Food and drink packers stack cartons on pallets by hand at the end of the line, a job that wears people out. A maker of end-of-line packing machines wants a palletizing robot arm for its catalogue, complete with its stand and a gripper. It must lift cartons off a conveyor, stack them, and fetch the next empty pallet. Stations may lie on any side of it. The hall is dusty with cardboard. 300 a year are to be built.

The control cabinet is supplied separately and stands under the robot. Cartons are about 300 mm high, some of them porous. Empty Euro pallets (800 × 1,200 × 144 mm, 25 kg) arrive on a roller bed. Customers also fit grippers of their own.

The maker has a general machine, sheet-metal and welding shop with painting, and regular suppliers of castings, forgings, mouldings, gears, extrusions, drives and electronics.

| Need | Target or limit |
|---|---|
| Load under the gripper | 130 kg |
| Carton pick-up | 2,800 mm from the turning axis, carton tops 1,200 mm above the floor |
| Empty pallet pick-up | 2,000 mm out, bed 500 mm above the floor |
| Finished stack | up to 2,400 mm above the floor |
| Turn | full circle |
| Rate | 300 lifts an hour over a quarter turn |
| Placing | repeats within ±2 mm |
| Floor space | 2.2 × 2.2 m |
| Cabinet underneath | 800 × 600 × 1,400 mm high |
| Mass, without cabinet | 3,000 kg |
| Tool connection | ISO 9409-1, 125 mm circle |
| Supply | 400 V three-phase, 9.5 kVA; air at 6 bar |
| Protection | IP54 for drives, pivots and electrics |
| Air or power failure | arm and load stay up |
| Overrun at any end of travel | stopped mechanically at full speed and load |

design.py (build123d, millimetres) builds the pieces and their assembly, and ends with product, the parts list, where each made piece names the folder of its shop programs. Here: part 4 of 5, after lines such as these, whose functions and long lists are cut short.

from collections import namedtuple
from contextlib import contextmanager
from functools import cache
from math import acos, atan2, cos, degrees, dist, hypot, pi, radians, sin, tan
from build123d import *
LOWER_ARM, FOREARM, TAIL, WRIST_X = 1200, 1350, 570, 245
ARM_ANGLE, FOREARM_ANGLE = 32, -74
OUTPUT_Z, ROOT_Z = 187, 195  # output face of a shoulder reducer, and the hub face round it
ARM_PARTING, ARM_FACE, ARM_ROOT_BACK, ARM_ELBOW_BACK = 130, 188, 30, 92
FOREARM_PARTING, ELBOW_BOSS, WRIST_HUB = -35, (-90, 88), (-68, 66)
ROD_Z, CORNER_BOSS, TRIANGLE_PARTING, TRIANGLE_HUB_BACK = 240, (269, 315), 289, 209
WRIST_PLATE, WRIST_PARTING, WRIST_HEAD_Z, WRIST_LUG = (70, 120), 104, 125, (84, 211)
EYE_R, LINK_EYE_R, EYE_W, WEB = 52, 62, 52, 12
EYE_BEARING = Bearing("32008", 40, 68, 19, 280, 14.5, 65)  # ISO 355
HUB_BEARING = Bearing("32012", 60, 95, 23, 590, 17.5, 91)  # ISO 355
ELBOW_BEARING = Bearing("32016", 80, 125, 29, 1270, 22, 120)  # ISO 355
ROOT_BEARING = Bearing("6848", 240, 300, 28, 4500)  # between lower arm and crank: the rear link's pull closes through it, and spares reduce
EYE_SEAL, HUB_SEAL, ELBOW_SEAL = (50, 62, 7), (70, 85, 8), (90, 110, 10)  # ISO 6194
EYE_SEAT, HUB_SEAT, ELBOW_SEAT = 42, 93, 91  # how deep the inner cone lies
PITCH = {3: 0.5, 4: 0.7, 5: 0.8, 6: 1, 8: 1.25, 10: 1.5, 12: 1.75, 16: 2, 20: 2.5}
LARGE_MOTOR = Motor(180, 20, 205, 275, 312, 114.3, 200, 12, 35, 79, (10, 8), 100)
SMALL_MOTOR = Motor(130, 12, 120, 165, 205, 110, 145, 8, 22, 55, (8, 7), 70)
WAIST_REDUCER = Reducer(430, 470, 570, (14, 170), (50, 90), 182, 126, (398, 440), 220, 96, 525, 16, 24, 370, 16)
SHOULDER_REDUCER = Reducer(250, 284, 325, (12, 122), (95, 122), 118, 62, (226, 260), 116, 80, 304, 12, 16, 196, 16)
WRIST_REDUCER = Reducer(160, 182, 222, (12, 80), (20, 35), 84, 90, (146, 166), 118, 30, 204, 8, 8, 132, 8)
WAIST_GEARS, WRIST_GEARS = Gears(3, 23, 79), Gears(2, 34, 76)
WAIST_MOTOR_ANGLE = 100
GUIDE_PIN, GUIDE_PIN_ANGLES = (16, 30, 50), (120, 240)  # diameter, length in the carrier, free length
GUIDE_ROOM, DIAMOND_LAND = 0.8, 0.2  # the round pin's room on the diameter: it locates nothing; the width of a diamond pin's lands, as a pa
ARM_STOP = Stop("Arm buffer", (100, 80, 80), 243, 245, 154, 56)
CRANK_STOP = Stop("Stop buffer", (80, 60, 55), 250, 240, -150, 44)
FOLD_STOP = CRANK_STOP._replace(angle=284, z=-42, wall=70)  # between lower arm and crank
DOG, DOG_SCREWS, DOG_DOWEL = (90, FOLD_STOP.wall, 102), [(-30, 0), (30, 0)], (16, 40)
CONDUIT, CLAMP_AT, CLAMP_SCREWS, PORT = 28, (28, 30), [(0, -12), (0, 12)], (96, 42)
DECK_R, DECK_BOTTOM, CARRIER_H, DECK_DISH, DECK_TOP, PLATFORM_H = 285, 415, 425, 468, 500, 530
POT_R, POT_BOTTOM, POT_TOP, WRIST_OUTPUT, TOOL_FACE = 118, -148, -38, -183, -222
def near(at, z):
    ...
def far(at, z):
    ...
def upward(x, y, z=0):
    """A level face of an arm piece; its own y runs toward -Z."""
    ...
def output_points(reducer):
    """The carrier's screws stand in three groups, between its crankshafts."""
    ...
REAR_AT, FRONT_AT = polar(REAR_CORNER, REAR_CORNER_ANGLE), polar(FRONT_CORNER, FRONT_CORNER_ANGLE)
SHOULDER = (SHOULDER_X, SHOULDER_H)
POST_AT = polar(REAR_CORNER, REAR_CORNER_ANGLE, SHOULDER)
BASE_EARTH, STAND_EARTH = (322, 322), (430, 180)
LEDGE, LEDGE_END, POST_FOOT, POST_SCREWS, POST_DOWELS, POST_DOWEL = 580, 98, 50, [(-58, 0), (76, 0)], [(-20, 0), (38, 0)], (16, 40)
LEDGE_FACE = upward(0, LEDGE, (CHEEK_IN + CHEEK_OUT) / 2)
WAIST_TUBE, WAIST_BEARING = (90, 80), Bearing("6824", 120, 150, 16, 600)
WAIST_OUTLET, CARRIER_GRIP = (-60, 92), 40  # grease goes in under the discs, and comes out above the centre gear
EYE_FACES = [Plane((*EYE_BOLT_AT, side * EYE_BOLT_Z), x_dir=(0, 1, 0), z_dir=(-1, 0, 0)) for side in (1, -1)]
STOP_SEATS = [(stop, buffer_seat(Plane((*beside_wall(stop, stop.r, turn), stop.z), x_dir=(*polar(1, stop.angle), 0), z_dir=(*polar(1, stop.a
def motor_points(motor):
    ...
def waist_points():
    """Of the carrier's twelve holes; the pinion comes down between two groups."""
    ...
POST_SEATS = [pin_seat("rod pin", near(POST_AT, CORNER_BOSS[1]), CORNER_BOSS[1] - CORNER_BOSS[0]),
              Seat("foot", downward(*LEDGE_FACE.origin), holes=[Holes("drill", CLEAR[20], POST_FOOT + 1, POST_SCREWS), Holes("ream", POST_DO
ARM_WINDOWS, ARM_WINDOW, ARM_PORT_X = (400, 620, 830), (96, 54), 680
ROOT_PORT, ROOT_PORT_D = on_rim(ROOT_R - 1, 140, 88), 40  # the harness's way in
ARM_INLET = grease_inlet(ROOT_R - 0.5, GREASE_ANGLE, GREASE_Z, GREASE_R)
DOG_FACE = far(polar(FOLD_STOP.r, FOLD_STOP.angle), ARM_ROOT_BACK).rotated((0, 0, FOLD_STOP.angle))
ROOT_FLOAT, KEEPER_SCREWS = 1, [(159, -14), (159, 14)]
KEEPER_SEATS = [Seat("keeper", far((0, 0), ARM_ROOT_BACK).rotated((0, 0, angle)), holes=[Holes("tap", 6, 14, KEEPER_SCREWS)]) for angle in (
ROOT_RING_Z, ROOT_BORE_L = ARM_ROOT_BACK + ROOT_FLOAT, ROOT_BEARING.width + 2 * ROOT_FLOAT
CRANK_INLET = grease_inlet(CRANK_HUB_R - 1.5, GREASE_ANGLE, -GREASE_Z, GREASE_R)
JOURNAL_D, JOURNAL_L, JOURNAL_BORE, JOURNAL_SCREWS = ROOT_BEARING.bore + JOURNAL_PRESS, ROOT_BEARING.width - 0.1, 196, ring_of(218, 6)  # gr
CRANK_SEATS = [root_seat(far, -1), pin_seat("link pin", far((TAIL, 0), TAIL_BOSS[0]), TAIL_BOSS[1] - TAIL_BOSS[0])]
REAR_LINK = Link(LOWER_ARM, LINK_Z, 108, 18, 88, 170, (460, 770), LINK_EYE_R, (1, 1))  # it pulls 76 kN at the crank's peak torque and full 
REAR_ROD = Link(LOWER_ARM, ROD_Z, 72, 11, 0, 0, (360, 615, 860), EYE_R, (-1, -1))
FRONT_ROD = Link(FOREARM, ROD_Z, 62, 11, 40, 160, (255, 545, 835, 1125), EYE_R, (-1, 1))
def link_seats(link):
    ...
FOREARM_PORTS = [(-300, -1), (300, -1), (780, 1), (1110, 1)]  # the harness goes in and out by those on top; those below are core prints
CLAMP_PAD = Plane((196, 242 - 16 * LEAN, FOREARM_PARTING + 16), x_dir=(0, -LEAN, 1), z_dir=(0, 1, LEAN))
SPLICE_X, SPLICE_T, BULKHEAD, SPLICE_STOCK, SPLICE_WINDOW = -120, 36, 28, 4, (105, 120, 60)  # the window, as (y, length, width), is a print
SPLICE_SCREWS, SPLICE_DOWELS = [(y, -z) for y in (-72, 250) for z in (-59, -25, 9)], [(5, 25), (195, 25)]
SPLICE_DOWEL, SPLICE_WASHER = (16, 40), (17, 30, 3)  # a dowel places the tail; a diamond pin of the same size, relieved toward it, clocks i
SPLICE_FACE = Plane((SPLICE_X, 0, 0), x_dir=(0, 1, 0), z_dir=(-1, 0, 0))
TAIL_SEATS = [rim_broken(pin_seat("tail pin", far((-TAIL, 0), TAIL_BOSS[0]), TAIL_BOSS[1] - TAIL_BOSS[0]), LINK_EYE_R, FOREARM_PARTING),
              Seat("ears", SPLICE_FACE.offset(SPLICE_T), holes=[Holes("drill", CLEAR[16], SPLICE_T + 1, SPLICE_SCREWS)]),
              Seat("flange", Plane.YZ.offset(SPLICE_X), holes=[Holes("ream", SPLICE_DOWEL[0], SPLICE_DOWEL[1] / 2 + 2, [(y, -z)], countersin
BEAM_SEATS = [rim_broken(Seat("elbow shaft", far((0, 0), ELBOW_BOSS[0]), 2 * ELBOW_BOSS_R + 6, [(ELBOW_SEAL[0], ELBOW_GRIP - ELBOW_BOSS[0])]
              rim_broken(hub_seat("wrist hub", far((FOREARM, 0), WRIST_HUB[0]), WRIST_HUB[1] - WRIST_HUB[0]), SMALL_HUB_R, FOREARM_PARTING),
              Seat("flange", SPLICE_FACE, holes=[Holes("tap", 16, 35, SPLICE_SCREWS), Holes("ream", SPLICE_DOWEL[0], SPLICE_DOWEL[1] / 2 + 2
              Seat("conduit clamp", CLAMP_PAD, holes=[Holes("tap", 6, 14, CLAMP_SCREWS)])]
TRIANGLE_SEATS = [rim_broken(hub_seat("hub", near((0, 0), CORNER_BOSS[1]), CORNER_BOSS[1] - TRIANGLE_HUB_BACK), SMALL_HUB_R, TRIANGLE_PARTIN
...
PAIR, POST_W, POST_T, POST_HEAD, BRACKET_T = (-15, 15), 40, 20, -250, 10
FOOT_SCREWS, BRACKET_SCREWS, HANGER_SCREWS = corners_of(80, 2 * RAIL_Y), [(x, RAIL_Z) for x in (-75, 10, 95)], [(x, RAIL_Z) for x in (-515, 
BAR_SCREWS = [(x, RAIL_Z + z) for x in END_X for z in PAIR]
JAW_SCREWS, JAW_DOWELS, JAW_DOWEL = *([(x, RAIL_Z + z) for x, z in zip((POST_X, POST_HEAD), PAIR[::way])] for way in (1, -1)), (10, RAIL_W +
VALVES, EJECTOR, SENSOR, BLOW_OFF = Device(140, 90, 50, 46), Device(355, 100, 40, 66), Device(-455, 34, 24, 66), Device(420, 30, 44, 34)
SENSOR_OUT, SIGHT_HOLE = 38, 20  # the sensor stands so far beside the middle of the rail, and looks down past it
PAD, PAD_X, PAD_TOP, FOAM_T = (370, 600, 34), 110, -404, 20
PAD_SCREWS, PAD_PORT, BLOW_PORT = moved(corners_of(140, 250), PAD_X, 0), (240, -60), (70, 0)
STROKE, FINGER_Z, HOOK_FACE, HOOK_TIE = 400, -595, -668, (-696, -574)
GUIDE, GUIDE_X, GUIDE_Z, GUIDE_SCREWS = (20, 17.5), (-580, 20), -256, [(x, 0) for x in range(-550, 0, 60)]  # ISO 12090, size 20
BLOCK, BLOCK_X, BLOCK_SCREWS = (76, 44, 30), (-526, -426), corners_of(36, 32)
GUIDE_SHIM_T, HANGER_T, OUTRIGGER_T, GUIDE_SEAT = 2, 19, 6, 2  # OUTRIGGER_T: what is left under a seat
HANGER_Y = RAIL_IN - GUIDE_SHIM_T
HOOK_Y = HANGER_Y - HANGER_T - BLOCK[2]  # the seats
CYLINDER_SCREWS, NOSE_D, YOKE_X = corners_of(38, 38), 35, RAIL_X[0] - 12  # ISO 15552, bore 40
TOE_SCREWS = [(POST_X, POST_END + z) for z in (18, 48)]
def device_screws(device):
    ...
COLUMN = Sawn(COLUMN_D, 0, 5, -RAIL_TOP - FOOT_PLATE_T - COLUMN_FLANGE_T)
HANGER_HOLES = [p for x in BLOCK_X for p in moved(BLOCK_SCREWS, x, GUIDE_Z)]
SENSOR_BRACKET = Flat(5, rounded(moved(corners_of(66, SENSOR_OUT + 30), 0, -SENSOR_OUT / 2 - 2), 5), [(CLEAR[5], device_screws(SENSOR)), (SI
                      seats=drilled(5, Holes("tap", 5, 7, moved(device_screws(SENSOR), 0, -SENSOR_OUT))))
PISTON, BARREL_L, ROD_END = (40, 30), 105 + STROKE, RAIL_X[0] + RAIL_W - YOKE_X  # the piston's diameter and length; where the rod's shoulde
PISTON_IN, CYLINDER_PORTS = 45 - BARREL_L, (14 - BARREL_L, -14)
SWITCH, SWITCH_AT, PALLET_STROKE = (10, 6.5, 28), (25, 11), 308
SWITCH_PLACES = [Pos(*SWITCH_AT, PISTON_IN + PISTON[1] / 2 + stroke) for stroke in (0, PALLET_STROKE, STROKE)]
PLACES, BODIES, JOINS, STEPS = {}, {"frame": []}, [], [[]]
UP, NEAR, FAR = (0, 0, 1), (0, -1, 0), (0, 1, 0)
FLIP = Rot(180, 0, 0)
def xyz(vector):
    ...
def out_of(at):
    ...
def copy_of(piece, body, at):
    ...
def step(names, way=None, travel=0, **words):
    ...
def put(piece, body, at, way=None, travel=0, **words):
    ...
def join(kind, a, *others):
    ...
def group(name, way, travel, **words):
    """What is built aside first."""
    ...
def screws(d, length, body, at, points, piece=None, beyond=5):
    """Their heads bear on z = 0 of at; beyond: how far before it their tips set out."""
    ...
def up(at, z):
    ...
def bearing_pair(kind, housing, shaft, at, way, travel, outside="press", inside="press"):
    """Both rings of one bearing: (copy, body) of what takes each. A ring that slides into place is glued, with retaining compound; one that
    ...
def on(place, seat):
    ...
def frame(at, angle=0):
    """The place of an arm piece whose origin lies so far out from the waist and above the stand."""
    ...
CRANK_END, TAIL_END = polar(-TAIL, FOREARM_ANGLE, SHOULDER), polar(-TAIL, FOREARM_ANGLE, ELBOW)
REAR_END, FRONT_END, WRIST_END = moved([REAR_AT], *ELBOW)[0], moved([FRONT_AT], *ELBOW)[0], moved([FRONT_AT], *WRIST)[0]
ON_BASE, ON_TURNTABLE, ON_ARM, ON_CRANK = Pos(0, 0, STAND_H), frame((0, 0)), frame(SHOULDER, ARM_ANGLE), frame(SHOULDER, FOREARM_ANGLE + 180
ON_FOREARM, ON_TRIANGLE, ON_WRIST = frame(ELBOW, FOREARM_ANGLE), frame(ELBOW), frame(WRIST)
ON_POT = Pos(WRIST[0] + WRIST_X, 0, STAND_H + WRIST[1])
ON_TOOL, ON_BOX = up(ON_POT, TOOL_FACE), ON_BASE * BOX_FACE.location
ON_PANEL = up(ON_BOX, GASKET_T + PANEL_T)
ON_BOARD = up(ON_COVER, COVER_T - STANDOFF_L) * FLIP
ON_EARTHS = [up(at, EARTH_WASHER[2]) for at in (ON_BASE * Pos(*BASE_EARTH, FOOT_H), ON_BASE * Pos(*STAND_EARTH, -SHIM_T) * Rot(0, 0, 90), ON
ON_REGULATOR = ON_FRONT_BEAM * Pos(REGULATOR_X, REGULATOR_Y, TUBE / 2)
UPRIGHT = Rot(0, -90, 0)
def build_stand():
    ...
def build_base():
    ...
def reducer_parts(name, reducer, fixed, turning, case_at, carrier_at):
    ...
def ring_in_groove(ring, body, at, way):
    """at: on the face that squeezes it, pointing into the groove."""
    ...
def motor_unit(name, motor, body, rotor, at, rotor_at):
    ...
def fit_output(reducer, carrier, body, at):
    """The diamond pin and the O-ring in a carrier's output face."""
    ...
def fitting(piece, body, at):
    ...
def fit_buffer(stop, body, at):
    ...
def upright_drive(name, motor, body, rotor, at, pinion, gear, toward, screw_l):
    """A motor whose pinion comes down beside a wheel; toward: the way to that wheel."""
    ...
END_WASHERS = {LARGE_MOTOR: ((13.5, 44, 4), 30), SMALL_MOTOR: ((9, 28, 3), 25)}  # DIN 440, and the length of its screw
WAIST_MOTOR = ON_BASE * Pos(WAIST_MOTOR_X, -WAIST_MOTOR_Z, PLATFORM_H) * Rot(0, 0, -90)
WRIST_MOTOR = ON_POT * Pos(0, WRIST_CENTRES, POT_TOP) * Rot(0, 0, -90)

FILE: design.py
def build_waist():
    reducer, turn, down = WAIST_REDUCER, Rot(0, 0, -WAIST_MOTOR_ANGLE), (0, 0, -1)
    case_at, carrier_at, wheel_at = up(ON_BASE, CARRIER_H) * FLIP, up(ON_BASE, CARRIER_H) * turn * FLIP, up(ON_BASE, WAIST_WHEEL_H) * turn
    with group("waist reducer", UP, 120):
        step([*reducer_parts("Waist reducer", reducer, "frame", "turntable", case_at, carrier_at), copy_of("Waist reducer sun", "waist gear", wheel_at)])
        join("press", put("Seal 90", "turntable", up(case_at, reducer.length - 11), down, 30), "Waist reducer carrier-1")
    screws(16, 65, "frame", up(ON_BASE, CARRIER_H - reducer.flange_z[0]), case_points(reducer), "Black screw M16x65")
    fitting("Grease nipple", "frame", case_at * WAIST_INLET.location)
    for piece, angle in zip(("Guide pin", "Diamond guide pin"), GUIDE_PIN_ANGLES):
        join("press", "Waist reducer carrier-1", put(piece, "turntable", carrier_at * Rot(0, 0, angle) * Pos(reducer.out_pcd / 2, 0) * FLIP, UP, 40))
    ring_in_groove(CARRIER_RINGS[reducer], "turntable", carrier_at, UP)
    join("press", put("Waist wheel", "waist gear", wheel_at, UP, 70), "Waist reducer sun-1")
    bearing_pair("Bearing 6824", ("Turntable-1", "turntable"), ("Waist reducer sun-1", "waist gear"), up(wheel_at, WAIST_WHEEL.length), UP, 30, outside="glue")
    with group("turntable", UP, 100):
        put("Turntable", "turntable", ON_TURNTABLE)
        for face in EYE_FACES:
            fitting("Eye bolt", "turntable", ON_TURNTABLE * face.location)
        for stop, seat in STOP_SEATS:
            fit_buffer(stop, "turntable", on(ON_TURNTABLE, seat))
    screws(16, 65, "turntable", up(ON_BASE, CARRIER_H + CARRIER_GRIP), waist_points(), "Black screw M16x65")
    with group("waist tube", UP, WAIST_TUBE_L + 20):
        tube = put("Waist tube", "turntable", up(ON_BASE, PLATFORM_H))
        join("press", tube, "Turntable-1", put("Tube liner", "turntable", up(ON_BASE, PLATFORM_H - WAIST_TUBE_L), down, 30))
        neck = put("Waist neck", "turntable", up(ON_BASE, PLATFORM_H + TUBE_COLLAR), UP, 30)
    join("press", neck, tube, put("Waist grommet", "turntable", up(ON_BASE, NECK_TOP), UP, 30))
    fitting("Drain plug", "turntable", ON_BASE * Pos(*WAIST_OUTLET, DECK_TOP))
    ledge = ON_TURNTABLE * LEDGE_FACE.location
    join("press", "Turntable-1", *step([copy_of("Dowel %dx%d" % POST_DOWEL, "turntable", ledge * Pos(x, y, -POST_DOWEL[1] / 2)) for x, y in POST_DOWELS], UP, 30))
    put("Levelling post", "turntable", ON_TURNTABLE, UP, 160)
    screws(20, 80, "turntable", up(ledge, POST_FOOT), POST_SCREWS)
    upright_drive("Motor", LARGE_MOTOR, "turntable", "waist rotor", WAIST_MOTOR, "Waist pinion", WAIST_PINION, 180 - WAIST_MOTOR_ANGLE, 40)


SHOULDER_DRIVES = {side: frame(SHOULDER) * face((0, 0), side * OUTPUT_Z).location for side, face in ((1, near), (-1, far))}
ON_ROOT_PORT, ON_ARM_PORT, ON_DOG = ON_ARM * ROOT_PORT.location, ON_ARM * far((ARM_PORT_X, 0), 65).location, ON_ARM * DOG_FACE.location


def build_arms():
    """Lower arm and crank are joined by their bearing, and are lowered between the cheeks together."""
    with group("arms", UP, 600):
        arm = put("Lower arm", "lower arm", ON_ARM)
        join("press", arm, put("Root grommet", "lower arm", ON_ROOT_PORT, out_of(ON_ROOT_PORT), 30), put("Port grommet", "lower arm", ON_ARM_PORT, FAR, 40))
        join("press", arm, put("Dowel %dx%d" % DOG_DOWEL, "lower arm", up(ON_DOG, -DOG_DOWEL[1] / 2), FAR, 30))
        with group("fold dog", FAR, 30):
            dog_at = ON_DOG * FLIP * DOG_ENDS[0].location.inverse()
            put("Fold dog", "lower arm", dog_at)
            for seat in DOG_BUFFERS:
                fit_buffer(FOLD_STOP, "lower arm", on(dog_at, seat))
        screws(16, 130, "lower arm", up(ON_DOG, DOG[2]), DOG_SCREWS)
        with group("crank", FAR, 160):
            bearing_pair("Bearing 6848", (arm, "lower arm"), (put("Crank", "crank", ON_CRANK), "crank"), up(ON_ARM, ROOT_RING_Z), NEAR, 40, outside=None)
            ring_at = up(ON_CRANK, ROOT_RING_Z + ROOT_BEARING.width)
            put("Clamp ring", "crank", ring_at, NEAR, 20)
            screws(6, 16, "crank", up(ring_at, CLAMP_RING[2]), JOURNAL_SCREWS)
        for seat in KEEPER_SEATS:
            at = on(ON_ARM, seat)
            put("Keeper", "lower arm", at, xyz(at.x_axis.direction), 60)
            screws(6, 16, "lower arm", up(at, KEEPER.thickness), KEEPER_SCREWS)
        fitting("Grease nipple", "lower arm", on(ON_ARM, ARM_INLET))
        fitting("Grease nipple", "crank", on(ON_CRANK, CRANK_INLET))


def build_shoulder(side, body, place):
    reducer, face, at = SHOULDER_REDUCER, near if side > 0 else far, SHOULDER_DRIVES[side]
    out, inward, rotor = out_of(at), out_of(at * FLIP), f"{body} rotor"
    carrier_at, lid, motor_at = place * face((0, 0), side * OUTPUT_Z).location, up(at, reducer.flange_z[1]), up(at, MOTOR_FACE)
    with group(f"{body} reducer", out, 170):
        fit_output(reducer, step(reducer_parts("Shoulder reducer", reducer, "turntable", body, at, carrier_at))[1], body, carrier_at)
    screws(16, 120, body, up(carrier_at, reducer.length - COUNTERBORE), output_points(reducer))
    ring_in_groove(CASE_RINGS[reducer], "turntable", lid * FLIP, out)
    put("Motor lid", "turntable", lid, out, 30)
    screws(12, 60, "turntable", up(lid, LID_RIM), LID_SCREWS)
    for point in LID_PORTS:
        fitting("Drain plug", "turntable", lid * Pos(*point, LID_H))
    with group(rotor, out, 170):
        motor_unit("Motor", LARGE_MOTOR, "turntable", rotor, motor_at, motor_at)
        put("Input gear", rotor, at, inward, 80)
        screws(12, DRAW_SCREW, rotor, up(at, DRAW_SEAT) * FLIP, [(0, 0)])
    screws(12, 35, "turntable", up(motor_at, LARGE_MOTOR.flange), motor_points(LARGE_MOTOR))


# ---------------------------------------------------------------- pivots; at: on the cap's face, pointing out
# Seal and inner bearing go in first, then the shaft; spacers and outer bearing are threaded onto it. housing, shaft: (copy, body).
def open_eye(link, pin, at):
    join("press", put("Seal 50", link[1], up(at, 2.5 - EYE_W), out_of(at * FLIP), 20), link[0])
    bearing_pair("Bearing 32008", link, pin, up(at, -EYE_SEAT), out_of(at), 60)


def close_eye(link, pin, at):
    out, spacers_at = out_of(at), up(at, EYE_BEARING.width - EYE_SEAT)
    put("Eye cone spacer", pin[1], up(spacers_at, PRELOAD / 2), out, 40)
    put("Eye cup spacer", link[1], spacers_at, out, 40)
    bearing_pair("Bearing 32008", link, pin, up(at, -EYE_CONE) * FLIP, out, 60)
    put("Lock nut KM8", pin[1], up(at, -EYE_CONE), out, 40)
    put("Eye cap", link[1], at, out, 30)
    screws(6, 20, link[1], on(at, EYE_CAP.seats[0]), EYE_CAP.seats[0].holes[0].points)


def open_hub(housing, shaft, at, length):
    join("press", put("Seal 70", housing[1], up(at, 3 - length), out_of(at * FLIP), 20), housing[0])
    bearing_pair("Bearing 32012", housing, shaft, up(at, -HUB_SEAT), out_of(at), 110)


def close_hub(housing, shaft, at):
    out, spacers_at = out_of(at), up(at, HUB_BEARING.width - HUB_SEAT)
    put("Hub cone spacer", shaft[1], up(spacers_at, PRELOAD / 2), out, 90)
    put("Hub cup spacer", housing[1], spacers_at, out, 90)
    bearing_pair("Bearing 32012", housing, shaft, up(at, -HUB_CONE) * FLIP, out, 60)
    put("Lock nut KM12", shaft[1], up(at, -HUB_CONE), out, 40)
    put("Hub cap", housing[1], at, out, 40)
    screws(6, 20, housing[1], on(at, HUB_CAP.seats[0]), HUB_CAP.seats[0].holes[0].points)


def fit_shaft(piece, shaft, body, at, screw_l):
    name = put(piece, body, at, out_of(at), shaft.steps[-1][1] + 20)
    screws(shaft.screw, screw_l, body, up(at, shaft.head_h), shaft.holes)
    return name, body


def hang_link(piece, body, link, place, pins, way, travel, **words):
    """Gives its eyes, which are still open."""
    eyes = [((f"{piece}-1", body), pin, on(place, seat)) for pin, seat in zip(pins, link_seats(link))]
    with group(body, way, travel, **words):
        put(piece, body, place)
        for eye in eyes:
            open_eye(*eye)
    return eyes


ON_CLAMPS = [ON_FOREARM * far((0, 0), ELBOW_BOSS[0] - ELBOW_SHAFT.head_h).location, ON_FOREARM * CLAMP_PAD.location]
ON_FOREARM_PORTS = [ON_FOREARM * upward(x, y, FOREARM_PARTING).location * Rot(0, 0, turn) for (x, _), y, turn in zip(FOREARM_PORTS[2:], (134, 77), (180, 0))]

def build_elbow():
    arm, shaft, at, w = ("Lower arm-1", "lower arm"), ("Elbow shaft-1", "forearm"), ON_ARM * Pos(LOWER_ARM, 0), ELBOW_BEARING.width
    join("press", put("Seal 90", "lower arm", up(at, ARM_ELBOW_BACK + 1), FAR, 20), arm[0])
    bearing_pair("Bearing 32016", arm, shaft, up(at, ELBOW_STACK[0]), NEAR, 110)
    with group("forearm", FAR, 240):
        box, flange = put("Forearm beam", "forearm", ON_FOREARM), ON_FOREARM * SPLICE_FACE.location
        pins = [copy_of("Dowel %dx%d" % SPLICE_DOWEL, "forearm", flange * Pos(*SPLICE_DOWELS[0], -SPLICE_DOWEL[1] / 2)), copy_of("Diamond pin %dx%d" % SPLICE_DOWEL, "forearm", flange * Pos(*SPLICE_DOWELS[1]))]
        join("press", box, *step(pins, out_of(flange), 30))
        put("Forearm tail", "forearm", ON_FOREARM, out_of(flange), 40)
        step([copy_of("Hardened washer", "forearm", flange * Pos(x, y, SPLICE_T)) for x, y in SPLICE_SCREWS], out_of(flange), 20)
        screws(16, 70, "forearm", up(flange, SPLICE_T + SPLICE_WASHER[2]), SPLICE_SCREWS)
        fit_shaft("Elbow shaft", ELBOW_SHAFT, "forearm", on(ON_FOREARM, BEAM_SEATS[0]), 30)
        for clamp in ON_CLAMPS:
            put("Conduit clamp", "forearm", clamp, out_of(clamp), 20)
            screws(6, 20, "forearm", up(clamp, 8), CLAMP_SCREWS)
        join("press", box, *(put("Port grommet", "forearm", port, out_of(port), 40) for port in ON_FOREARM_PORTS))
    put("Elbow cone spacer", "forearm", up(at, ELBOW_STACK[0] + w + PRELOAD / 2), NEAR, 190)
    put("Elbow cup spacer", "lower arm", up(at, ELBOW_STACK[0] + w), NEAR, 190)
    bearing_pair("Bearing 32016", arm, shaft, up(at, ELBOW_STACK[1]) * FLIP, NEAR, 160)
    with group("elbow retainer", NEAR, 140):
        join("press", put("Elbow retainer", "lower arm", up(at, ROOT_Z)), put("Seal 90", "lower arm", up(at, ROOT_Z + RETAINER_H - 0.5) * FLIP, NEAR, 20))
    screws(8, 25, "lower arm", up(at, ROOT_Z + RETAINER_H), RETAINER.seats[0].holes[0].points)
    put("Elbow sleeve", "forearm", up(at, ELBOW_STACK[1]), NEAR, 130)
    hub = (("Triangle-1", "triangle"), shaft, on(ON_TRIANGLE, TRIANGLE_SEATS[0]))
    with group("triangle", NEAR, 120):
        put("Triangle", "triangle", ON_TRIANGLE)
        open_hub(*hub, CORNER_BOSS[1] - TRIANGLE_HUB_BACK)
    close_hub(*hub)
    pins = [fit_shaft("Long pin", LONG_PIN, body, on(place, seat), 20) for body, place, seat in (("crank", ON_CRANK, CRANK_SEATS[1]), ("forearm", ON_FOREARM, TAIL_SEATS[0]))]
    for eye in hang_link("Rear link", "rear link", REAR_LINK, frame(CRANK_END, ARM_ANGLE), pins, NEAR, 70):
        close_eye(*eye)


ON_JUNCTION = on(ON_WRIST, WRIST_SEATS["jig"][0])


def build_wrist():
    reducer, down, hub = WRIST_REDUCER, (0, 0, -1), (("Forearm beam-1", "forearm"), ("Stub shaft-1", "wrist"), on(ON_FOREARM, BEAM_SEATS[1]))
    at, wheel_at, housing = up(ON_POT, WRIST_OUTPUT), up(ON_POT, WRIST_WHEEL_H) * Rot(0, 0, 90), "Wrist housing-1"
    open_hub(*hub, WRIST_HUB[1] - WRIST_HUB[0])
    with group("wrist", NEAR, 260):
        put("Wrist housing", "wrist", ON_WRIST)
        join("press", put("Seal 70", "wrist", up(ON_POT, POT_TOP - 3) * FLIP, UP, 20), housing)
        with group("wrist reducer", down, 110):
            step([*reducer_parts("Wrist reducer", reducer, "wrist", "tool", at, at), copy_of("Wrist reducer sun", "wrist gear", wheel_at)])
            join("press", put("Wrist wheel", "wrist gear", wheel_at, UP, 50), "Wrist reducer sun-1")
            bearing_pair("Bearing 6817", (housing, "wrist"), ("Wrist reducer sun-1", "wrist gear"), up(wheel_at, WRIST_WHEEL.length), UP, 30, outside="glue")
            ring_in_groove(CASE_RINGS[reducer], "wrist", up(at, reducer.flange_z[1]) * FLIP, UP)
        screws(8, 30, "wrist", up(at, reducer.flange_z[0]) * FLIP, case_points(reducer))
        fit_output(reducer, "Wrist reducer carrier-1", "tool", at)
        with group("tool flange", down, 200):
            join("press", put("Tool flange", "tool", ON_TOOL), put("Wrist tube", "tool", up(ON_TOOL, TOOL_H - TUBE_SOCKET), UP, 30))
            fitting("Grease nipple", "tool", on(ON_TOOL, TOOL_INLET))
        screws(8, 40, "tool", up(ON_TOOL, 12) * FLIP, output_points(reducer))
        fitting("Drain plug", "wrist", ON_POT * Pos(*WRIST_OUTLET, POT_TOP - 6))
        step([copy_of("Rotary union stator", "wrist", ON_POT), copy_of("Rotary union rotor", "tool", ON_POT)], UP, 40)
        screws(5, 16, "wrist", up(ON_POT, POT_TOP), UNION_SCREWS)
        for place in union_screws():
            put("Set screw", "tool", ON_POT * place.location, out_of(ON_POT * place.location), 14)
        put("Junction box", "wrist", ON_JUNCTION, FAR, 50)
        screws(5, 16, "wrist", up(ON_JUNCTION, 6), JUNCTION_SCREWS)
        upright_drive("Wrist motor", SMALL_MOTOR, "wrist", "wrist rotor", WRIST_MOTOR, "Wrist pinion", WRIST_PINION, -90, 25)
        fit_shaft("Stub shaft", STUB_SHAFT, "wrist", on(ON_WRIST, WRIST_SEATS["near"][0]), 25)
    close_hub(*hub)


def build_rods():
    post = fit_shaft("Short pin", SHORT_PIN, "turntable", on(ON_TURNTABLE, POST_SEATS[0]), 20)
    rear, front = (fit_shaft("Short pin", SHORT_PIN, "triangle", on(ON_TRIANGLE, seat), 20) for seat in TRIANGLE_SEATS[1:])
    place = frame(FRONT_END, FOREARM_ANGLE)
    eyes = hang_link("Rear rod", "rear rod", REAR_ROD, frame(POST_AT, ARM_ANGLE), (post, rear), FAR, 65)
    eyes += hang_link("Front rod", "front rod", FRONT_ROD, place, (front, ("Wrist pin-1", "wrist")), FAR, 65, turn={"at": xyz(place.position), "axis": list(NEAR), "angle": 20})
    fit_shaft("Wrist pin", WRIST_PIN, "wrist", ON_WRIST * far(FRONT_AT, WRIST_LUG[0]).location, 20)
    for eye in eyes:
        close_eye(*eye)


# ---------------------------------------------------------------- gripper
SIDE_ON = ON_TOOL * Plane.XZ.location
BACKWARD = Plane((0, 0, 0), x_dir=NEAR, z_dir=(-1, 0, 0)).location
ON_CYLINDER = ON_TOOL * Pos(RAIL_X[0] + RAIL_W, 0, RAIL_Z) * BACKWARD


def on_device(device):
    return ON_TOOL * Pos(device.x, -RAIL_Y, RAIL_TOP)


ON_SENSOR, ON_BLOW_OFF = on_device(SENSOR) * Pos(0, -SENSOR_OUT, SENSOR_BRACKET.thickness), SIDE_ON * Pos(BLOW_OFF.x, RAIL_Z, RAIL_IN + RAIL_W)


def side_plates(piece, body, outer, thickness, way=None, travel=30):
    """One on each side, their outer faces so far from the middle."""
    return [put(piece, body, up(SIDE_ON, z), way or side, travel) for z, side in ((outer - thickness, NEAR), (-outer, FAR))]


def side_screws(d, length, outer, points):
    screws(d, length, "tool", up(SIDE_ON, outer), points)
    screws(d, length, "tool", up(SIDE_ON, -outer) * FLIP, [(x, -z) for x, z in points])


def build_hook():
    """The welded hook, with its guides and their hangers."""
    back, tie = (-1, 0, 0), put("Hook tube", "hook", SIDE_ON * Pos(*HOOK_TIE) * UPRIGHT)
    legs = side_plates("Hook leg", "hook", HOOK_Y - OUTRIGGER_T, SIDE_T)
    outriggers = [put("Outrigger", "hook", up(SIDE_ON, HOOK_Y - OUTRIGGER_T), NEAR, 30), put("Far outrigger", "hook", up(SIDE_ON, -HOOK_Y - GUIDE_SEAT), FAR, 30)]
    join("weld", tie, *legs)
    join("weld", put("Hook yoke", "hook", ON_TOOL * Pos(YOKE_X, 0) * BACKWARD, UP, 100), *outriggers)
    for leg, outrigger, turn in zip(legs, outriggers, (Location(), FLIP)):
        at = SIDE_ON * Pos(0, GUIDE_Z) * turn * Pos(0, 0, HOOK_Y)
        join("weld", leg, outrigger)
        put("Guide rail", "hook", at, out_of(at), 20)
        screws(5, 16, "hook", up(at, GUIDE[1] - 8.5), GUIDE_SCREWS)
        for x in BLOCK_X[::-1]:
            put("Guide block", "tool", at * Pos(x, 0), back, x - GUIDE_X[0] + BLOCK[0])
    side_plates("Guide hanger", "tool", HANGER_Y, HANGER_T)
    side_screws(5, 25, HANGER_Y, HANGER_HOLES)


def build_gripper():
    down, back, outside = (0, 0, -1), (-1, 0, 0), RAIL_IN + RAIL_W
    with group("column", down, 30):
        flange = put("Column flange", "tool", ON_TOOL)
        column = put("Column", "tool", up(ON_TOOL, -COLUMN_FLANGE_T - COLUMN.length / 2) * UPRIGHT, down, 30)
        join("weld", column, flange, put("Column foot", "tool", up(ON_TOOL, RAIL_TOP), down, 30))
        join("press", flange, put("Tool dowel", "tool", ON_TOOL * Pos(*TOOL_DOWELS[0], -12), UP, 20))
    screws(10, 30, "tool", up(ON_TOOL, -COLUMN_FLANGE_T) * FLIP, TOOL_SCREWS)
    join("press", put("Column grommet", "tool", up(ON_TOOL, RAIL_TOP) * FLIP, down, 20), "Column foot-1")
    rails = step([copy_of("Rail", "tool", ON_TOOL * Pos(RAIL_MID, y, RAIL_Z)) for y in (-RAIL_Y, RAIL_Y)], down, 30)
    screws(10, 30, "tool", up(ON_TOOL, RAIL_TOP + FOOT_PLATE_T), FOOT_SCREWS)
    step([copy_of("End bar", "tool", ON_TOOL * Pos(x, 0, RAIL_Z) * Rot(0, 0, 90)) for x in END_X], down, 70)
    for rail, side, turn in zip(rails, (1, -1), (Location(), FLIP)):
        with group(f"post {side}", down, 70):
            put("Hook post", "tool", up(SIDE_ON, side * (RAIL_IN - POST_T / 2) - POST_T / 2))
            inner = side * (RAIL_IN - POST_T - SIDE_T)
            put("Toe", "tool", up(SIDE_ON, min(inner, inner + side * SIDE_T)), (0, side, 0), 20)
            screws(8, 20, "tool", up(SIDE_ON, inner) * turn * FLIP, [(x, -side * z) for x, z in TOE_SCREWS])
        pins = [copy_of("Dowel %dx%d" % JAW_DOWEL, "tool", SIDE_ON * Pos(x, z, side * (RAIL_IN - POST_T)) * turn) for x, z in JAW_DOWELS]
        join("press", rail, *step(pins, (0, -side, 0), JAW_DOWEL[1] + 5))
    side_screws(8, 45, outside, [*BAR_SCREWS, *JAW_SCREWS])
    with group("hook", None, 0, path=[[0, 0, -120], [-700, 0, 0]]):
        build_hook()
    side_plates("Guide shim", "tool", RAIL_IN, GUIDE_SHIM_T, UP, 70)
    side_screws(8, 50, outside, HANGER_SCREWS)
    switches = [copy_of("Cylinder switch", "tool", ON_CYLINDER * at) for at in SWITCH_PLACES]
    step([copy_of("Cylinder barrel", "tool", ON_CYLINDER), copy_of("Cylinder rod", "hook", ON_CYLINDER), *switches], path=[[80, 0, 0], [0, 0, -300]])
    screws(6, 40, "tool", up(ON_CYLINDER, RAIL_W), CYLINDER_SCREWS, beyond=180)
    put("Rod nut", "hook", up(ON_CYLINDER, ROD_END + SIDE_T), back, 30)
    with group("pad", down, 70):
        join("weld", put("Pad plate", "tool", up(ON_TOOL, PAD_TOP)), *side_plates("Pad bracket", "tool", RAIL_IN, BRACKET_T, UP))
        step([copy_of("Vacuum pad", "tool", up(ON_TOOL, PAD_TOP)), copy_of("Pad foam", "tool", ON_TOOL * Pos(PAD_X, 0, PAD_TOP - PAD[2]))], down, 30)
        screws(8, 20, "tool", up(ON_TOOL, PAD_TOP + SIDE_T), PAD_SCREWS)
    side_screws(8, 40, outside, BRACKET_SCREWS)
    put("Sensor bracket", "tool", on_device(SENSOR), UP, 30)
    screws(5, 16, "tool", up(on_device(SENSOR), SENSOR_BRACKET.thickness), device_screws(SENSOR))
    for piece, device, at in (("Valve terminal", VALVES, on_device(VALVES)), ("Vacuum ejector", EJECTOR, on_device(EJECTOR)), ("Pallet sensor", SENSOR, ON_SENSOR), ("Release valve", BLOW_OFF, ON_BLOW_OFF)):
        put(piece, "tool", at, out_of(at), 30)
        screws(5, 16, "tool", up(at, 6), device_screws(device))


def build():
    # The harness is drawn in before the grommets and the gripper are fitted, and the gears are greased before the ports are shut
    build_stand()
    build_base()
    build_waist()
    build_arms()
    build_shoulder(1, "lower arm", ON_ARM)
    build_shoulder(-1, "crank", ON_CRANK)
    build_elbow()
    build_wrist()
    build_rods()
    build_gripper()


def copies(piece, shape):
    return [at * shape for at in PLACES[piece]]


# ================================================================ pieces
IRON, CAST_AL, STEEL, SHAFT, GEAR, BAR_AL = "ductile iron", "aluminium A356", "mild steel S235", "alloy steel 42CrMo4", "case-hardening steel 16MnCr5", "aluminium 6061-T6"
# 42CrMo4 is bought quenched and tempered. The foundry ages A356 to T6 before it is machined, which the routes don't list
GREY, YELLOW, BLACK = "light grey paint", "#e0b010 paint", "black paint"
MADE = [
    (IRON, GREY, ["Base", "Turntable", "Levelling post", "Lower arm", "Crank", "Rear link"]),
    (CAST_AL, GREY, ["Forearm beam", "Forearm tail", "Rear rod", "Front rod", "Triangle", "Wrist housing"]),
    (STEEL, GREY, ["Leg", "Front beam", "Rear beam", "Side beam", "Front cross beam", "Rear cross beam", "Knee", "Foot plate", "Foot rib", "Gusset", "Beam cap", "Top plate", "Motor lid", "Elbow retainer", "Swinging dog"]),
    (SHAFT, GREY, ["Short pin", "Long pin", "Wrist pin", "Stub shaft", "Elbow shaft", "Fold dog"]),
    (BAR_AL, GREY, ["Eye cap", "Hub cap"]),
    (SHAFT, "blackened steel", ["Elbow sleeve", "Tool flange", "Dog pin"]),
    (STEEL, "blackened steel", ["Eye cone spacer", "Eye cup spacer", "Hub cone spacer", "Hub cup spacer", "Elbow cone spacer", "Elbow cup spacer", "Clamp ring", "Keeper",
                                "Waist tube", "Waist neck", "Harness bracket", "Wrist tube", "Toe", "Base shim", "Guide shim", "Sensor bracket"]),
    (GEAR, "steel", ["Waist pinion", "Waist wheel", "Wrist pinion", "Wrist wheel"]),
    (STEEL, "zinc steel", ["Connector plate"]),
    (STEEL, "#7c8696 paint", ["Battery cover"]),
    (BAR_AL, BLACK, ["Name plate"]),
    ("foam", "black rubber", ["Connector gasket", "Cover gasket", "Base gasket"]),  # closed-cell EPDM
    ("FR4", "green plastic", ["Battery board"]),
    (STEEL, YELLOW, ["Column flange", "Column", "Column foot", "Pad bracket", "Pad plate", "Outrigger", "Far outrigger", "Hook leg", "Hook tube", "Hook yoke"]),
    (BAR_AL, YELLOW, ["Hook post", "Guide hanger"]),
    (BAR_AL, "#5a6a8c paint", ["Rail", "End bar"]),
]


def thread(male, d, start, end, pitch=None):
    return {"male": male, "d": d, "pitch": pitch or PITCH[d], "from": xyz(start), "to": xyz(end)}


def tapped(d, points, z0, z1):
    return [thread(False, d, (x, y, z0), (x, y, z1)) for x, y in points]


def bought(name, grams, material="steel", finish=None, threads=None):
    return {"bought": name, "material": material, "finish": finish or material, "grams": grams, **({"threads": threads} if threads else {})}


def motor_pieces(piece, name, motor, grams):
    sockets = [thread(False, plug.thread, socket_plane(motor, plug).origin, socket_plane(motor, plug).offset(-SOCKET_DEPTH - 2).origin, 1) for plug in (POWER_PLUG, ENCODER_PLUG)]
    parts = [("case", "aluminium", BLACK, sockets), ("stator", "steel", "copper"), ("rotor", "steel", None, tapped(motor.screw, [(0, 0)], -motor.shaft_l, 28 - motor.shaft_l)),
             ("bearing", "steel"), ("brake", "steel", "blackened steel"), ("encoder", "aluminium"), ("seal", "rubber NBR", "black rubber")]
    return {f"{piece} {part}": bought(name, g, *words) for (part, *words), g in zip(parts, grams)}


def reducer_pieces(piece, name, reducer, grams):
    holes = None if reducer is SHOULDER_REDUCER else tapped(reducer.out_screw, output_points(reducer), 0, 2 * reducer.out_screw)
    inlet = [thread(False, 8, WAIST_INLET.origin, WAIST_INLET.offset(-10).origin)] if reducer is WAIST_REDUCER else None
    parts = [("case", "steel", GREY, inlet), ("carrier", "steel", None, holes), ("main bearing", "steel"), ("seal", "rubber NBR", "black rubber"), ("disc", "steel"), ("crankshaft", "steel"), ("sun", "steel")]
    return {f"{piece} {part}": bought(name, g, *words) for (part, *words), g in zip(parts, grams)}

def piece_table():
    pieces = {name: {"folder": name.lower().replace(" ", "_"), "material": material, "finish": finish} for material, finish, names in MADE for name in names}
    pieces["Lower arm"]["inside"] = "dark grey paint"
    for name, shaft in (("Short pin", SHORT_PIN), ("Long pin", LONG_PIN), ("Wrist pin", WRIST_PIN), ("Stub shaft", STUB_SHAFT), ("Elbow shaft", ELBOW_SHAFT)):
        pieces[name]["threads"] = [thread(True, shaft.nut.thread, *((0, 0, z) for z in shaft_thread(shaft)), shaft.nut.pitch)]
    # Screws are class 10.9, 12.9 on the reducers; all but the earth screws are set with a threadlocker that also seals them.
    pieces |= {name: {"bought": "ISO4762 " + name.split()[-1], "finish": "zinc steel"} for name in PLACES if name.startswith("Screw")}
    pieces |= {name: {"bought": "ORING " + name.split()[-1], "material": "rubber NBR"} for name in PLACES if name.startswith("O-ring")}
    pieces |= {name: {"bought": "ISO2338 " + name.split()[-1]} for name in PLACES if name.startswith("Dowel")}
    pieces |= {name: {"bought": standard} for name, standard in (
        ("Washer M20", "ISO7089 M20"), ("Base dowel", "ISO2338 20x50"), ("Tool dowel", "ISO2338 10x20"),
        ("Set screw", "ISO4026 M%dx%d" % SET_SCREW), ("Standoff", "STANDOFF M3x10"), ("Countersunk screw M8x40", "ISO10642 M8x40"))}
    pieces |= {f"End washer M{motor.screw}": bought("washer DIN 440, %g x %g x %g" % washer, round(washer[1] ** 2 * washer[2] / 180)) for motor, (washer, _) in END_WASHERS.items()}
    pieces["Black screw M16x65"] = {"bought": "ISO4762 M16x65", "finish": "blackened steel"}
    for bearing in (EYE_BEARING, HUB_BEARING, ELBOW_BEARING, WAIST_BEARING, WRIST_BEARING, ROOT_BEARING):
        name = f"{'tapered roller' if bearing.cup else 'deep groove ball'} bearing {bearing.name}{' 2RS' * (bearing is ROOT_BEARING)}, {bearing.bore} x {bearing.outside} x {bearing.width}"
        pieces |= {f"Bearing {bearing.name} {ring} ring": bought(name, round(bearing.grams * share)) for ring, share in (("inner", 0.6), ("outer", 0.4))}
    for seal in (EYE_SEAL, HUB_SEAL, ELBOW_SEAL):
        pieces[f"Seal {seal[0]}"] = bought("radial shaft seal %d x %d x %d" % seal, round(seal[1] * seal[2] / 25), "rubber NBR", "black rubber")
    for nut in (EYE_NUT, HUB_NUT):
        pieces[f"Lock nut {nut.name}"] = bought(f"shaft nut {nut.name}, M{nut.thread} x {nut.pitch}", nut.grams, threads=[thread(False, nut.thread, (0, 0, 0), (0, 0, nut.width), nut.pitch)])
    for piece, name, plug, grams in (("Power plug", "keyed motor plug M23, 630 V 30 A, 50 A peak", POWER_PLUG, 160), ("Encoder plug", "keyed encoder plug, 12 poles", ENCODER_PLUG, 60)):
        pieces[piece] = bought(name, grams, "zinc", BLACK, [thread(True, plug.thread, (0, 0, 0), (0, 0, -SOCKET_DEPTH), 1)])
    shoulder, guide, union = "cycloidal reducer 4900 N m, 192.75:1", "linear guide, size 20, rail 600 long with two blocks", "rotary union with slip ring: one air passage, 10 bar, and 8 rings, 24 V 2 A"
    pad, cylinder = "foam vacuum gripper %d x %d with check valves" % PAD[:2], f"pneumatic cylinder ISO 15552, {PISTON[0]} x {STROKE}, with end cushions, exhaust throttles and three position sensors 24 V"
    pieces |= motor_pieces("Motor", "AC servo motor 400 V 5.5 kW, 35 N m, with 24 V brake, absolute encoder, thermistor and oil seal", LARGE_MOTOR, (8500, 13500, 8500, 450, 4200, 300, 15))
    pieces |= motor_pieces("Wrist motor", "AC servo motor 400 V 2 kW, 9.5 N m, with 24 V brake, absolute encoder, thermistor and oil seal", SMALL_MOTOR, (3200, 3300, 2400, 130, 1100, 250, 5))
    pieces |= reducer_pieces("Waist reducer", "hollow cycloidal reducer 4900 N m, 37.34:1", WAIST_REDUCER, (42000, 62000, 4500, 250, 16500, 2500, 4000))
    pieces |= reducer_pieces("Shoulder reducer", shoulder, SHOULDER_REDUCER, (14500, 20000, 1900, 100, 6500, 1400))
    pieces |= reducer_pieces("Wrist reducer", "hollow cycloidal reducer 490 N m, 32.54:1", WRIST_REDUCER, (4300, 5500, 500, 40, 1200, 120, 1000))
    return pieces | {
        "Input gear": bought(shoulder, 1100),
        "Anchor bolt": bought("bonded floor anchor M20", 220, finish="zinc steel"),
        "Grease nipple": bought("grease nipple DIN 71412 M8", 6, finish="zinc steel", threads=[thread(True, 8, (0, 0, 0), (0, 0, -6))]),
        "Drain plug": bought("hexagon plug M8 with bonded seal", 8, finish="zinc steel", threads=[thread(True, 8, (0, 0, 0), (0, 0, -8))]),
        "Stop buffer": bought("urethane buffer %d x %d x %d on a steel foot, 800 J" % CRANK_STOP.buffer, 650, "TPU", "black rubber"),
        "Arm buffer": bought("urethane buffer %d x %d x %d on a steel foot, 1940 J" % ARM_STOP.buffer, 1350, "TPU", "black rubber"),
        "Diamond pin": bought("diamond locating pin 20 g6 x 50, ground", 115),
        "Diamond pin 8x20": bought("diamond locating pin 8 f7 with a taper nose, shank and head 10 long, hardened", 6),
        "Diamond pin 12x28": bought("diamond locating pin 12 f7 with a taper nose, shank and head 14 long, hardened", 19),
        "Diamond pin 16x40": bought("shouldered diamond locating pin 16 f7 with a taper nose, shank and head 20 long, collar 20 x 2, hardened", 52),
        "Guide pin": bought("locating pin %d with a taper nose, shank %d and head %d long, head %g across, hardened" % (*GUIDE_PIN, GUIDE_PIN[0] - GUIDE_ROOM), 115),
        "Diamond guide pin": bought("diamond locating pin %d f7 with a taper nose, shank %d and head %d long, hardened" % GUIDE_PIN, 95),
        "Hardened washer": bought("hardened washer 300 HV, %g x %g x %g" % SPLICE_WASHER, 11),
        "End washer M20": bought("washer DIN 440, %g x %g x %g" % DOG_WASHER, 170, finish="zinc steel"),
        "Eye bolt": bought("eye bolt DIN 580 M20", 450, finish="zinc steel", threads=[thread(True, 20, (0, 0, 0), (0, 0, -30))]),
        "Harness clamp": bought("split cable clamp for ten lines, with a rubber insert", 220, "aluminium", None, tapped(8, HARNESS_BOLTS, 0, -20)),
        "Tube liner": bought("edge protector bush for a bore of 80", 25, "TPU", "black plastic"),
        "Root grommet": bought("split grommet for 28 mm conduit", 15, "rubber NBR", "black rubber"),
        "Port grommet": bought("split oval grommet 96 x 42 for 28 mm conduit", 100, "rubber NBR", "black rubber"),
        "Rotary union stator": bought(union, 550, "aluminium", BLACK),
        "Rotary union rotor": bought(union, 450, "aluminium", None, [thread(False, SET_SCREW[0], at.offset(-1).origin, at.offset(-SET_SCREW[1]).origin) for at in union_screws()]),
        "Guide rail": bought(guide, 1330),
        "Guide block": bought(guide, 300, threads=tapped(5, BLOCK_SCREWS, BLOCK[2], BLOCK[2] - 7)),
        "Rod nut": bought("thin nut ISO 8675 M12 x 1.25", 9, finish="zinc steel", threads=[thread(False, 12, (0, 0, 0), (0, 0, 6), 1.25)]),
        "Waist grommet": bought("split grommet for six cables, ribbed for the end of a 28 mm conduit", 25, "rubber NBR", "black rubber"),
        "Column grommet": bought("split grommet for two lines", 45, "rubber NBR", "black rubber"),
        "Earth lug": bought("cable lug DIN 46235, 16 mm2 for M8", 12, "copper"),
        "Earth washer": bought("toothed lock washer DIN 6798 A 8.4", 1, finish="zinc steel"),
        "Spacer M6": bought("spacer ring 6.4 x 10 x 2", 1, finish="zinc steel"),
        "Spacer M4": bought("spacer ring 4.3 x 7 x 2", 0.4, finish="zinc steel"),
        "Conduit clamp": bought("conduit clamp for 28 mm", 25, "PA6", "black plastic"),
        "Junction box": bought("junction box IP65 with terminals and glands", 380, "aluminium", BLACK),
        "Power socket": bought("keyed panel socket MIL-DTL-5015 40-9, 500 V, 47 poles: 22 for 23 A, 24 for 13 A and earth", 380, "aluminium", BLACK),
        "Signal socket": bought("keyed panel socket MIL-DTL-5015 28-21, 37 poles", 150, "aluminium", BLACK),
        "Tool socket": bought("keyed panel socket MIL-DTL-5015 20-27, 14 poles", 70, "aluminium", BLACK),
        "Air inlet": bought("push-in bulkhead union for 10 mm tube", 45, "brass", "chrome", [thread(True, 18, (0, 0, 0), (0, 0, -22), 1)]),
        "Air inlet nut": bought("back nut M18 x 1", 8, "brass", "chrome", [thread(False, 18, (0, 0, 0), (0, 0, 5), 1)]),
        "Filter regulator": bought("filter regulator G1/4, 10 bar, with gauge", 380, "aluminium", "dark grey paint"),
        "Valve terminal": bought("valve terminal 24 V 3 W, two bistable 5/2 valves, five sensor inputs and one output", 480, "aluminium", "#33446e paint"),
        "Vacuum ejector": bought("multi-stage vacuum ejector, -0.7 bar, with non-return valve and vacuum switch 24 V 1 W", 420, "PA6", "#d8501c plastic"),
        "Pallet sensor": bought("photoelectric distance sensor 24 V 1 W, 0.2 to 2 m, within 3 mm", 90, "ABS", "black plastic"),
        "Release valve": bought("solenoid valve 2/2, normally shut, 24 V 2 W, 600 L/min", 130, "PA6", "black plastic"),
        "Vacuum pad": bought(pad, 9500, "aluminium", "dark grey paint", tapped(8, PAD_SCREWS, 0, -16)),
        "Pad foam": bought(pad, 350, "foam", "black rubber"),
        "Cylinder barrel": bought(cylinder, 1700, "aluminium", None, tapped(6, CYLINDER_SCREWS, 0, -16)),
        "Cylinder switch": bought(cylinder, 10, "PA6", "black plastic"),
        "Cylinder rod": bought(cylinder, 850, "steel", "chrome", [thread(True, 12, (0, 0, ROD_END + 24), (0, 0, ROD_END), 1.25)]),
    }


# ================================================================ cables
def at_point(place, *local):
    return (place * Pos(*local)).position


def cable(d, finish, *corners):
    """Through corners (body, point, radius), each rounded to that radius or to the least that the cable bears."""
    ways = [(b[1] - a[1]).normalized() for a, b in zip(corners, corners[1:])]
    points = [(*corners[0][:2], ways[0])]
    for (body, corner, radius), before, after in zip(corners[1:], ways, ways[1:]):
        cut = max(radius, 3.3 * d) * tan(radians(before.get_angle(after)) / 2)
        points += [(body, corner - before * cut, before), (body, corner + after * cut, after)] if cut > 0.5 else [(body, corner, after)]
    points.append((*corners[-1][:2], ways[-1]))
    return {"d": d, "finish": finish, "through": [[body, xyz(point), xyz(way)] for body, point, way in points]}


def along(body, place, *points, radius=0):
    return [(body, at_point(place, *point), radius) for point in points]


def from_plug(body, motor, place, plug, lead):
    return along(body, place * socket_plane(motor, plug).location, (0, 0, plug.length + lead), (0, 0, plug.length))


def from_socket(socket, pin, lead):
    (u, v), = moved([pin], *socket.at)
    return along("frame", ON_PANEL, (u, v, -SOCKET_BACK), (u, v, -SOCKET_BACK - lead))


RISER_FOOT, RISER_BEND = 120, 90  # the lines bend up about a centre at this height, so far before the waist axis
SOCKET_RUNS = {POWER_SOCKET: (50, 105), SIGNAL_SOCKET: (30, 170), TOOL_SOCKET: (155, 25), None: (135, 30)}  # the straight run behind a socket or the air inlet, and before the clamp
POWER_ARCH, SIGNAL_ARCH, SIGNAL_LANES = 50, 30, (36, -21)  # the motors' cables arch so high over the neck, and come down in front of it
SHOULDER_LOOP = [(-5, 790, 40), (-115, 1005, 100)]  # the conduit's corners between the neck and the lower arm
ELBOW_LOOP = [(850, 40, -255), (1030, 40, -255)]  # it gives the conduit 750 between its grips, where the stretched elbow asks 635
JUNCTION_GLANDS = [(-8, 0), (16, 0)]  # the middles of the box's two rows: conduit and tool lines, and the wrist motor's cables
WRIST_LANE = WRIST_X + SMALL_MOTOR.square / 2 + 10  # the wrist motor's cables pass it on the side away from the forearm


def from_the_neck(line, rise):
    return along("turntable", ON_BASE, (*line[1:], NECK_TOP - NECK_GRIP), (*line[1:], NECK_TOP + rise))


def waist_cable(line, finish, socket, pin, rise=0, *onward):
    """From a pin of a socket, or from the air inlet, through the harness clamp, up the waist axis, and on from a corner that lies rise above the neck.
    Nothing grips or ties it between clamp and grommet. It is clamped untwisted and with 5 of slack while the waist stands at 90, the middle of its range,
    and takes the 180 degrees to each side in 0.68 m, of which 0.5 m are straight."""
    (x, z), (lead, run), half = IN_CLAMP[line], SOCKET_RUNS[socket], HARNESS_CLAMP[1] / 2
    start = from_socket(socket, pin, lead + pin[1]) if socket else along("frame", ON_PANEL, (*AIR_INLET, -22), (*AIR_INLET, -lead - SOCKET_BACK))
    clamped, bend = along("frame", ON_BASE, *((x, HARNESS_Y + y, z) for y in (-half - run, -half, half))), RISER_FOOT - z
    below = cable(line[0], finish, *start, *clamped, *along("frame", ON_BASE, *((x, bend - RISER_BEND, level) for level in (z, RISER_FOOT)), radius=bend))
    above = cable(line[0], finish, *from_the_neck(line, rise), *onward)
    return below | {"through": below["through"][:-1] + above["through"]}


def through_port(body, port, inside, outside):
    return along(body, port * Rot(0, PORT_LEAN, 0), (0, 0, -inside), (0, 0, 0), (0, 0, outside))


def cables():
    black, blue, green, table = "black rubber", "#2f55c0 plastic", "#8fb81e plastic", lambda *points: along("turntable", ON_TURNTABLE, *points)
    tool, wrist = lambda *points: along("tool", ON_TOOL, *points), lambda *points: along("wrist", ON_WRIST, *points)
    to_plug = from_plug("turntable", LARGE_MOTOR, WAIST_MOTOR, POWER_PLUG, 55)
    lines = [waist_cable(POWER_LINES[0], black, POWER_SOCKET, (14, 8), POWER_ARCH, *table((105, NECK_TOP + POWER_ARCH, 24), (105, 590, 34)), *to_plug),
             waist_cable(SIGNAL_LINES[0], black, SIGNAL_SOCKET, (0, 10), 16, *table((-36, 685, 24)), *from_plug("turntable", LARGE_MOTOR, WAIST_MOTOR, ENCODER_PLUG, 12))]
    for side, power, signal, lane in zip((1, -1), POWER_LINES[1:], SIGNAL_LINES[1:], SIGNAL_LANES):
        place = up(SHOULDER_DRIVES[side], MOTOR_FACE)
        lines += [waist_cable(power, black, POWER_SOCKET, (9 * side, -12), POWER_ARCH, *table((110, NECK_TOP + POWER_ARCH, -power[2]), (120, 548, -power[2]), (256, 548, -power[2]), (256, 548, side * 360)),
                              *from_plug("turntable", LARGE_MOTOR, place, POWER_PLUG, 49)),
                  waist_cable(signal, black, SIGNAL_SOCKET, (7 * side, -10), SIGNAL_ARCH, *table((55, NECK_TOP + SIGNAL_ARCH, lane), (55, 568, -signal[2]), (240, 568, -signal[2]), (240, 568, side * 378), (245, 790, side * 425), (236, 860, side * 506)),
                              *from_plug("turntable", LARGE_MOTOR, place, ENCODER_PLUG, 32))]
    # The conduit is gripped on both sides of every joint, and slides nowhere: the loops between are its slack.
    (inner_x, box_y), (outer_x, _), box_z = *moved(JUNCTION_GLANDS, *JUNCTION_AT), WRIST_PLATE[0] - JUNCTION[2]
    conduit, in_clamps = from_the_neck(CONDUIT_LINE, 95), lambda k, *ys: along("forearm", ON_CLAMPS[k], *((CLAMP_AT[0], y, CLAMP_AT[1]) for y in ys))
    lines.append(cable(CONDUIT, black, *conduit, *along("turntable", ON_TURNTABLE, *SHOULDER_LOOP, radius=100), *along("lower arm", ON_ROOT_PORT, (0, 0, 30), (0, 0, 0), (0, 0, -130)), *through_port("lower arm", ON_ARM_PORT, 80, 130),
                       *along("lower arm", ON_ARM, *ELBOW_LOOP), *in_clamps(0, 90, 0, -270), *in_clamps(1, -70, 0, 160), *through_port("forearm", ON_FOREARM_PORTS[0], 110, 110)[::-1],
                       *through_port("forearm", ON_FOREARM_PORTS[1], 85, 120), *wrist((85, 235, -300), (inner_x, box_y + 65, -300), (inner_x, box_y + 35, box_z))))
    # The conduit can't twist, so its mouth lies in the waist grommet: there the wrist motor's two cables, the tool's cable and the air run into it.
    starts = [(black, SIGNAL_SOCKET, (12, 2)), (black, POWER_SOCKET, (-2, 16)), (black, TOOL_SOCKET, (0, 0)), (blue, None, None)]
    lines += [waist_cable(line, *start) for line, start in zip(CONDUIT_CORES, starts)]
    for d, plug, y, out in ((10, POWER_PLUG, box_y - 42, 270), (7, ENCODER_PLUG, box_y - 22, 250)):
        end = from_plug("wrist", SMALL_MOTOR, WRIST_MOTOR, plug, 3.6 * d)
        past_motor = wrist((outer_x, y, box_z), (outer_x, y, -10), (WRIST_LANE, y, -60), (WRIST_LANE, y, -out))
        lines.append(cable(d, black, *past_motor, ("wrist", end[0][1] + Vector(0, out - WRIST_CENTRES - SMALL_MOTOR.square / 2 - 20, 0), 0), *end))
    rear, front = -RAIL_Y + VALVES.h / 2, -RAIL_Y - VALVES.h / 2
    for finish, (d, x, _) in zip((blue, black), TOOL_LINES):  # each ends on both sides of the rotary union
        lines += [cable(d, finish, *wrist((inner_x + x, box_y, box_z), (inner_x + x, box_y, -10), (WRIST_X + x, UNION_TOP + 25, -10), (WRIST_X + x, UNION_TOP, -10))),
                  cable(d, finish, *tool((x, 0, TUBE_TOP - TOOL_FACE), (x, 0, -120), (x, 0, -228 + x), (VALVES.x + 3 * x, -70, -228 + x), (VALVES.x + 3 * x, -70, -148), (VALVES.x + 3 * x, rear, -148)))]
    for k, port in enumerate(CYLINDER_PORTS):
        x, y, z, end = VALVES.x - 10 - 20 * k, -228 + 4 * k, -140 - 14 * k, RAIL_X[0] + RAIL_W - port
        way = [(-150, y + 22, z - 24), (-340, y + 22, z), (-350, -100, z), (end, -100, z), (end, -70, RAIL_Z)] if k else [(-130, y + 12, z), (-130, -100, z), (-110, -80, RAIL_Z), (end, -80, RAIL_Z)]
        lines.append(cable(8, blue, *tool((x, front, z), (x, y, z), *way, (end, -27, RAIL_Z))))
    inputs, beside = VALVES.x - VALVES.w / 2, -SWITCH_AT[0] - SWITCH[0] / 2
    for k, place in enumerate(SWITCH_PLACES):
        x, z, level = RAIL_X[0] + RAIL_W - place.position.Z, RAIL_Z + SWITCH_AT[1], -136 + 4 * k
        slack = [(x - 20, -62, -150), (x - 90, -120, -170), (x - 85, -140, -110), (x - 10, -150, -120)] if k == 2 else [(x, -62, level), (x + 40, -150, level)]
        lines.append(cable(3, black, *tool((x, beside, z), (x, -55, z), *slack, (20, -150, level), (inputs, -150, level))))
    release, rail_side = BLOW_OFF.x - BLOW_OFF.w / 2, -RAIL_IN - RAIL_W
    lines += [cable(8, blue, *tool((VALVES.x + 5, front, -160), (VALVES.x + 5, -234, -160), (VALVES.x + 110, rail_side - 24, RAIL_Z + 10), (release, rail_side - 24, RAIL_Z + 10))),
              cable(4, black, *tool((VALVES.x + VALVES.w / 2, rail_side - 4, -150), (VALVES.x + 80, rail_side - 4, -150), (VALVES.x + 150, rail_side - 12, RAIL_Z - 12), (release, rail_side - 12, RAIL_Z - 12))),
              cable(8, black, *along("tool", ON_TOOL, (BLOW_OFF.x, rail_side - 20, RAIL_Z - BLOW_OFF.h / 2), (BLOW_OFF.x, rail_side - 20, -262), (340, -200, -312), (240, -195, -312), (140, -180, -262), radius=70),
                    *tool((*BLOW_PORT, -290), (*BLOW_PORT, PAD_TOP + 16)))]
    ejector, sensor, floor = EJECTOR.x - EJECTOR.w / 2, SENSOR.x, 5 - ON_REGULATOR.position.Z
    return [*lines, cable(8, blue, *tool((VALVES.x + 25, front, -150), (VALVES.x + 25, -228, -150), (ejector + 20, -228, -160), (ejector + 20, -RAIL_Y - EJECTOR.h / 2, -160))),
            cable(19, blue, *tool((EJECTOR.x + 30, -RAIL_Y + EJECTOR.h / 2, -135), (EJECTOR.x + 30, -70, -135), (EJECTOR.x + 30, PAD_PORT[1], -290), (*PAD_PORT, -310), (*PAD_PORT, PAD_TOP + 16))),
            cable(5, black, *tool((sensor + SENSOR.w / 2, -RAIL_Y - SENSOR_OUT, -125), (sensor + 90, -RAIL_Y - SENSOR_OUT, -125), (sensor + 180, -RAIL_Y, -160), (-110, -RAIL_Y, -160), (-70, -RAIL_Y, -138), (inputs, -RAIL_Y, -138))),
            cable(5, black, *tool((ejector, -RAIL_Y, -138), (VALVES.x + VALVES.w / 2, -RAIL_Y, -138))),
            cable(10, blue, *along("frame", ON_REGULATOR, (70, floor, -600), (70, floor, -420), (70, floor + 30, -320), (70, floor + 30, -200), (70, -300, -200), (135, -240, -195), (300, -80, 0), (240, -10, 30), (30, 0, 30))),
            cable(10, blue, *along("frame", ON_REGULATOR, (-30, 0, 30), (-130, 0, 30), (-200, 70, 30), (-150, 130, 10), (-150, 100, -150), (-REGULATOR_X + AIR_INLET[0], 140, -250)), *along("frame", ON_PANEL, (*AIR_INLET, 90), (*AIR_INLET, 16))),
            cable(7, green, *along("frame", ON_EARTHS[0], EARTH_END, (STAND_EARTH[0] - BASE_EARTH[0], *EARTH_END[1:])), *along("frame", ON_EARTHS[1], (80, *EARTH_END[1:]), EARTH_END)),
            cable(6, green, *from_socket(POWER_SOCKET, (-16, 6), 170), *along("frame", ON_EARTHS[2], (110, *EARTH_END[1:]), EARTH_END)),
            cable(4, "red plastic", *along("frame", ON_BOARD, (*BOARD_PLUG, BOARD_T), (*BOARD_PLUG, 70)), *from_socket(SIGNAL_SOCKET, (-12, 2), 50)[::-1])]


# ================================================================ joints
def hinge(name, on_body, moves, place, **words):
    return {"name": name, "type": "hinge", "on": on_body, "moves": moves, "at": xyz(place.position), "axis": out_of(place), **words}


def loop(a, b, place):
    return {"between": [a, b], "at": xyz(place.position), "axis": out_of(place)}


def servo(joint, motor, k, rated, ratio):
    """The motors give their rated torque up to 1500 a minute, and run at 3000 at most; the reducers bear two and a half times their rated torque."""
    return {"joint": joint, "by": [f"{motor} stator-{k}", f"{motor} rotor-{k}"], "rated": rated, "peak": 2.5 * rated, "speed": int(3000 * 6 / ratio), "brake": True}


WAIST_STAGE, WRIST_STAGE = WAIST_GEARS.wheel / WAIST_GEARS.pinion, WRIST_GEARS.wheel / WRIST_GEARS.pinion

if __name__ == "__main__":
    build()
    assembly = Compound(children=[
        *copies("Foot plate", make_foot_plate()),  # Foot plate
        *copies("Front beam", make_front_beam()),  # Front beam
        *copies("Side beam", make_side_beam()),  # Side beam
        *copies("Rear beam", make_rear_beam()),  # Rear beam
        *copies("Front cross beam", make_front_cross_beam()),  # Front cross beam
        *copies("Rear cross beam", make_rear_cross_beam()),  # Rear cross beam
        *copies("Leg", make_leg()),  # Leg
        *copies("Foot rib", make_foot_rib()),  # Foot rib
        *copies("Gusset", make_gusset()),  # Gusset
        *copies("Beam cap", make_beam_cap()),  # Beam cap
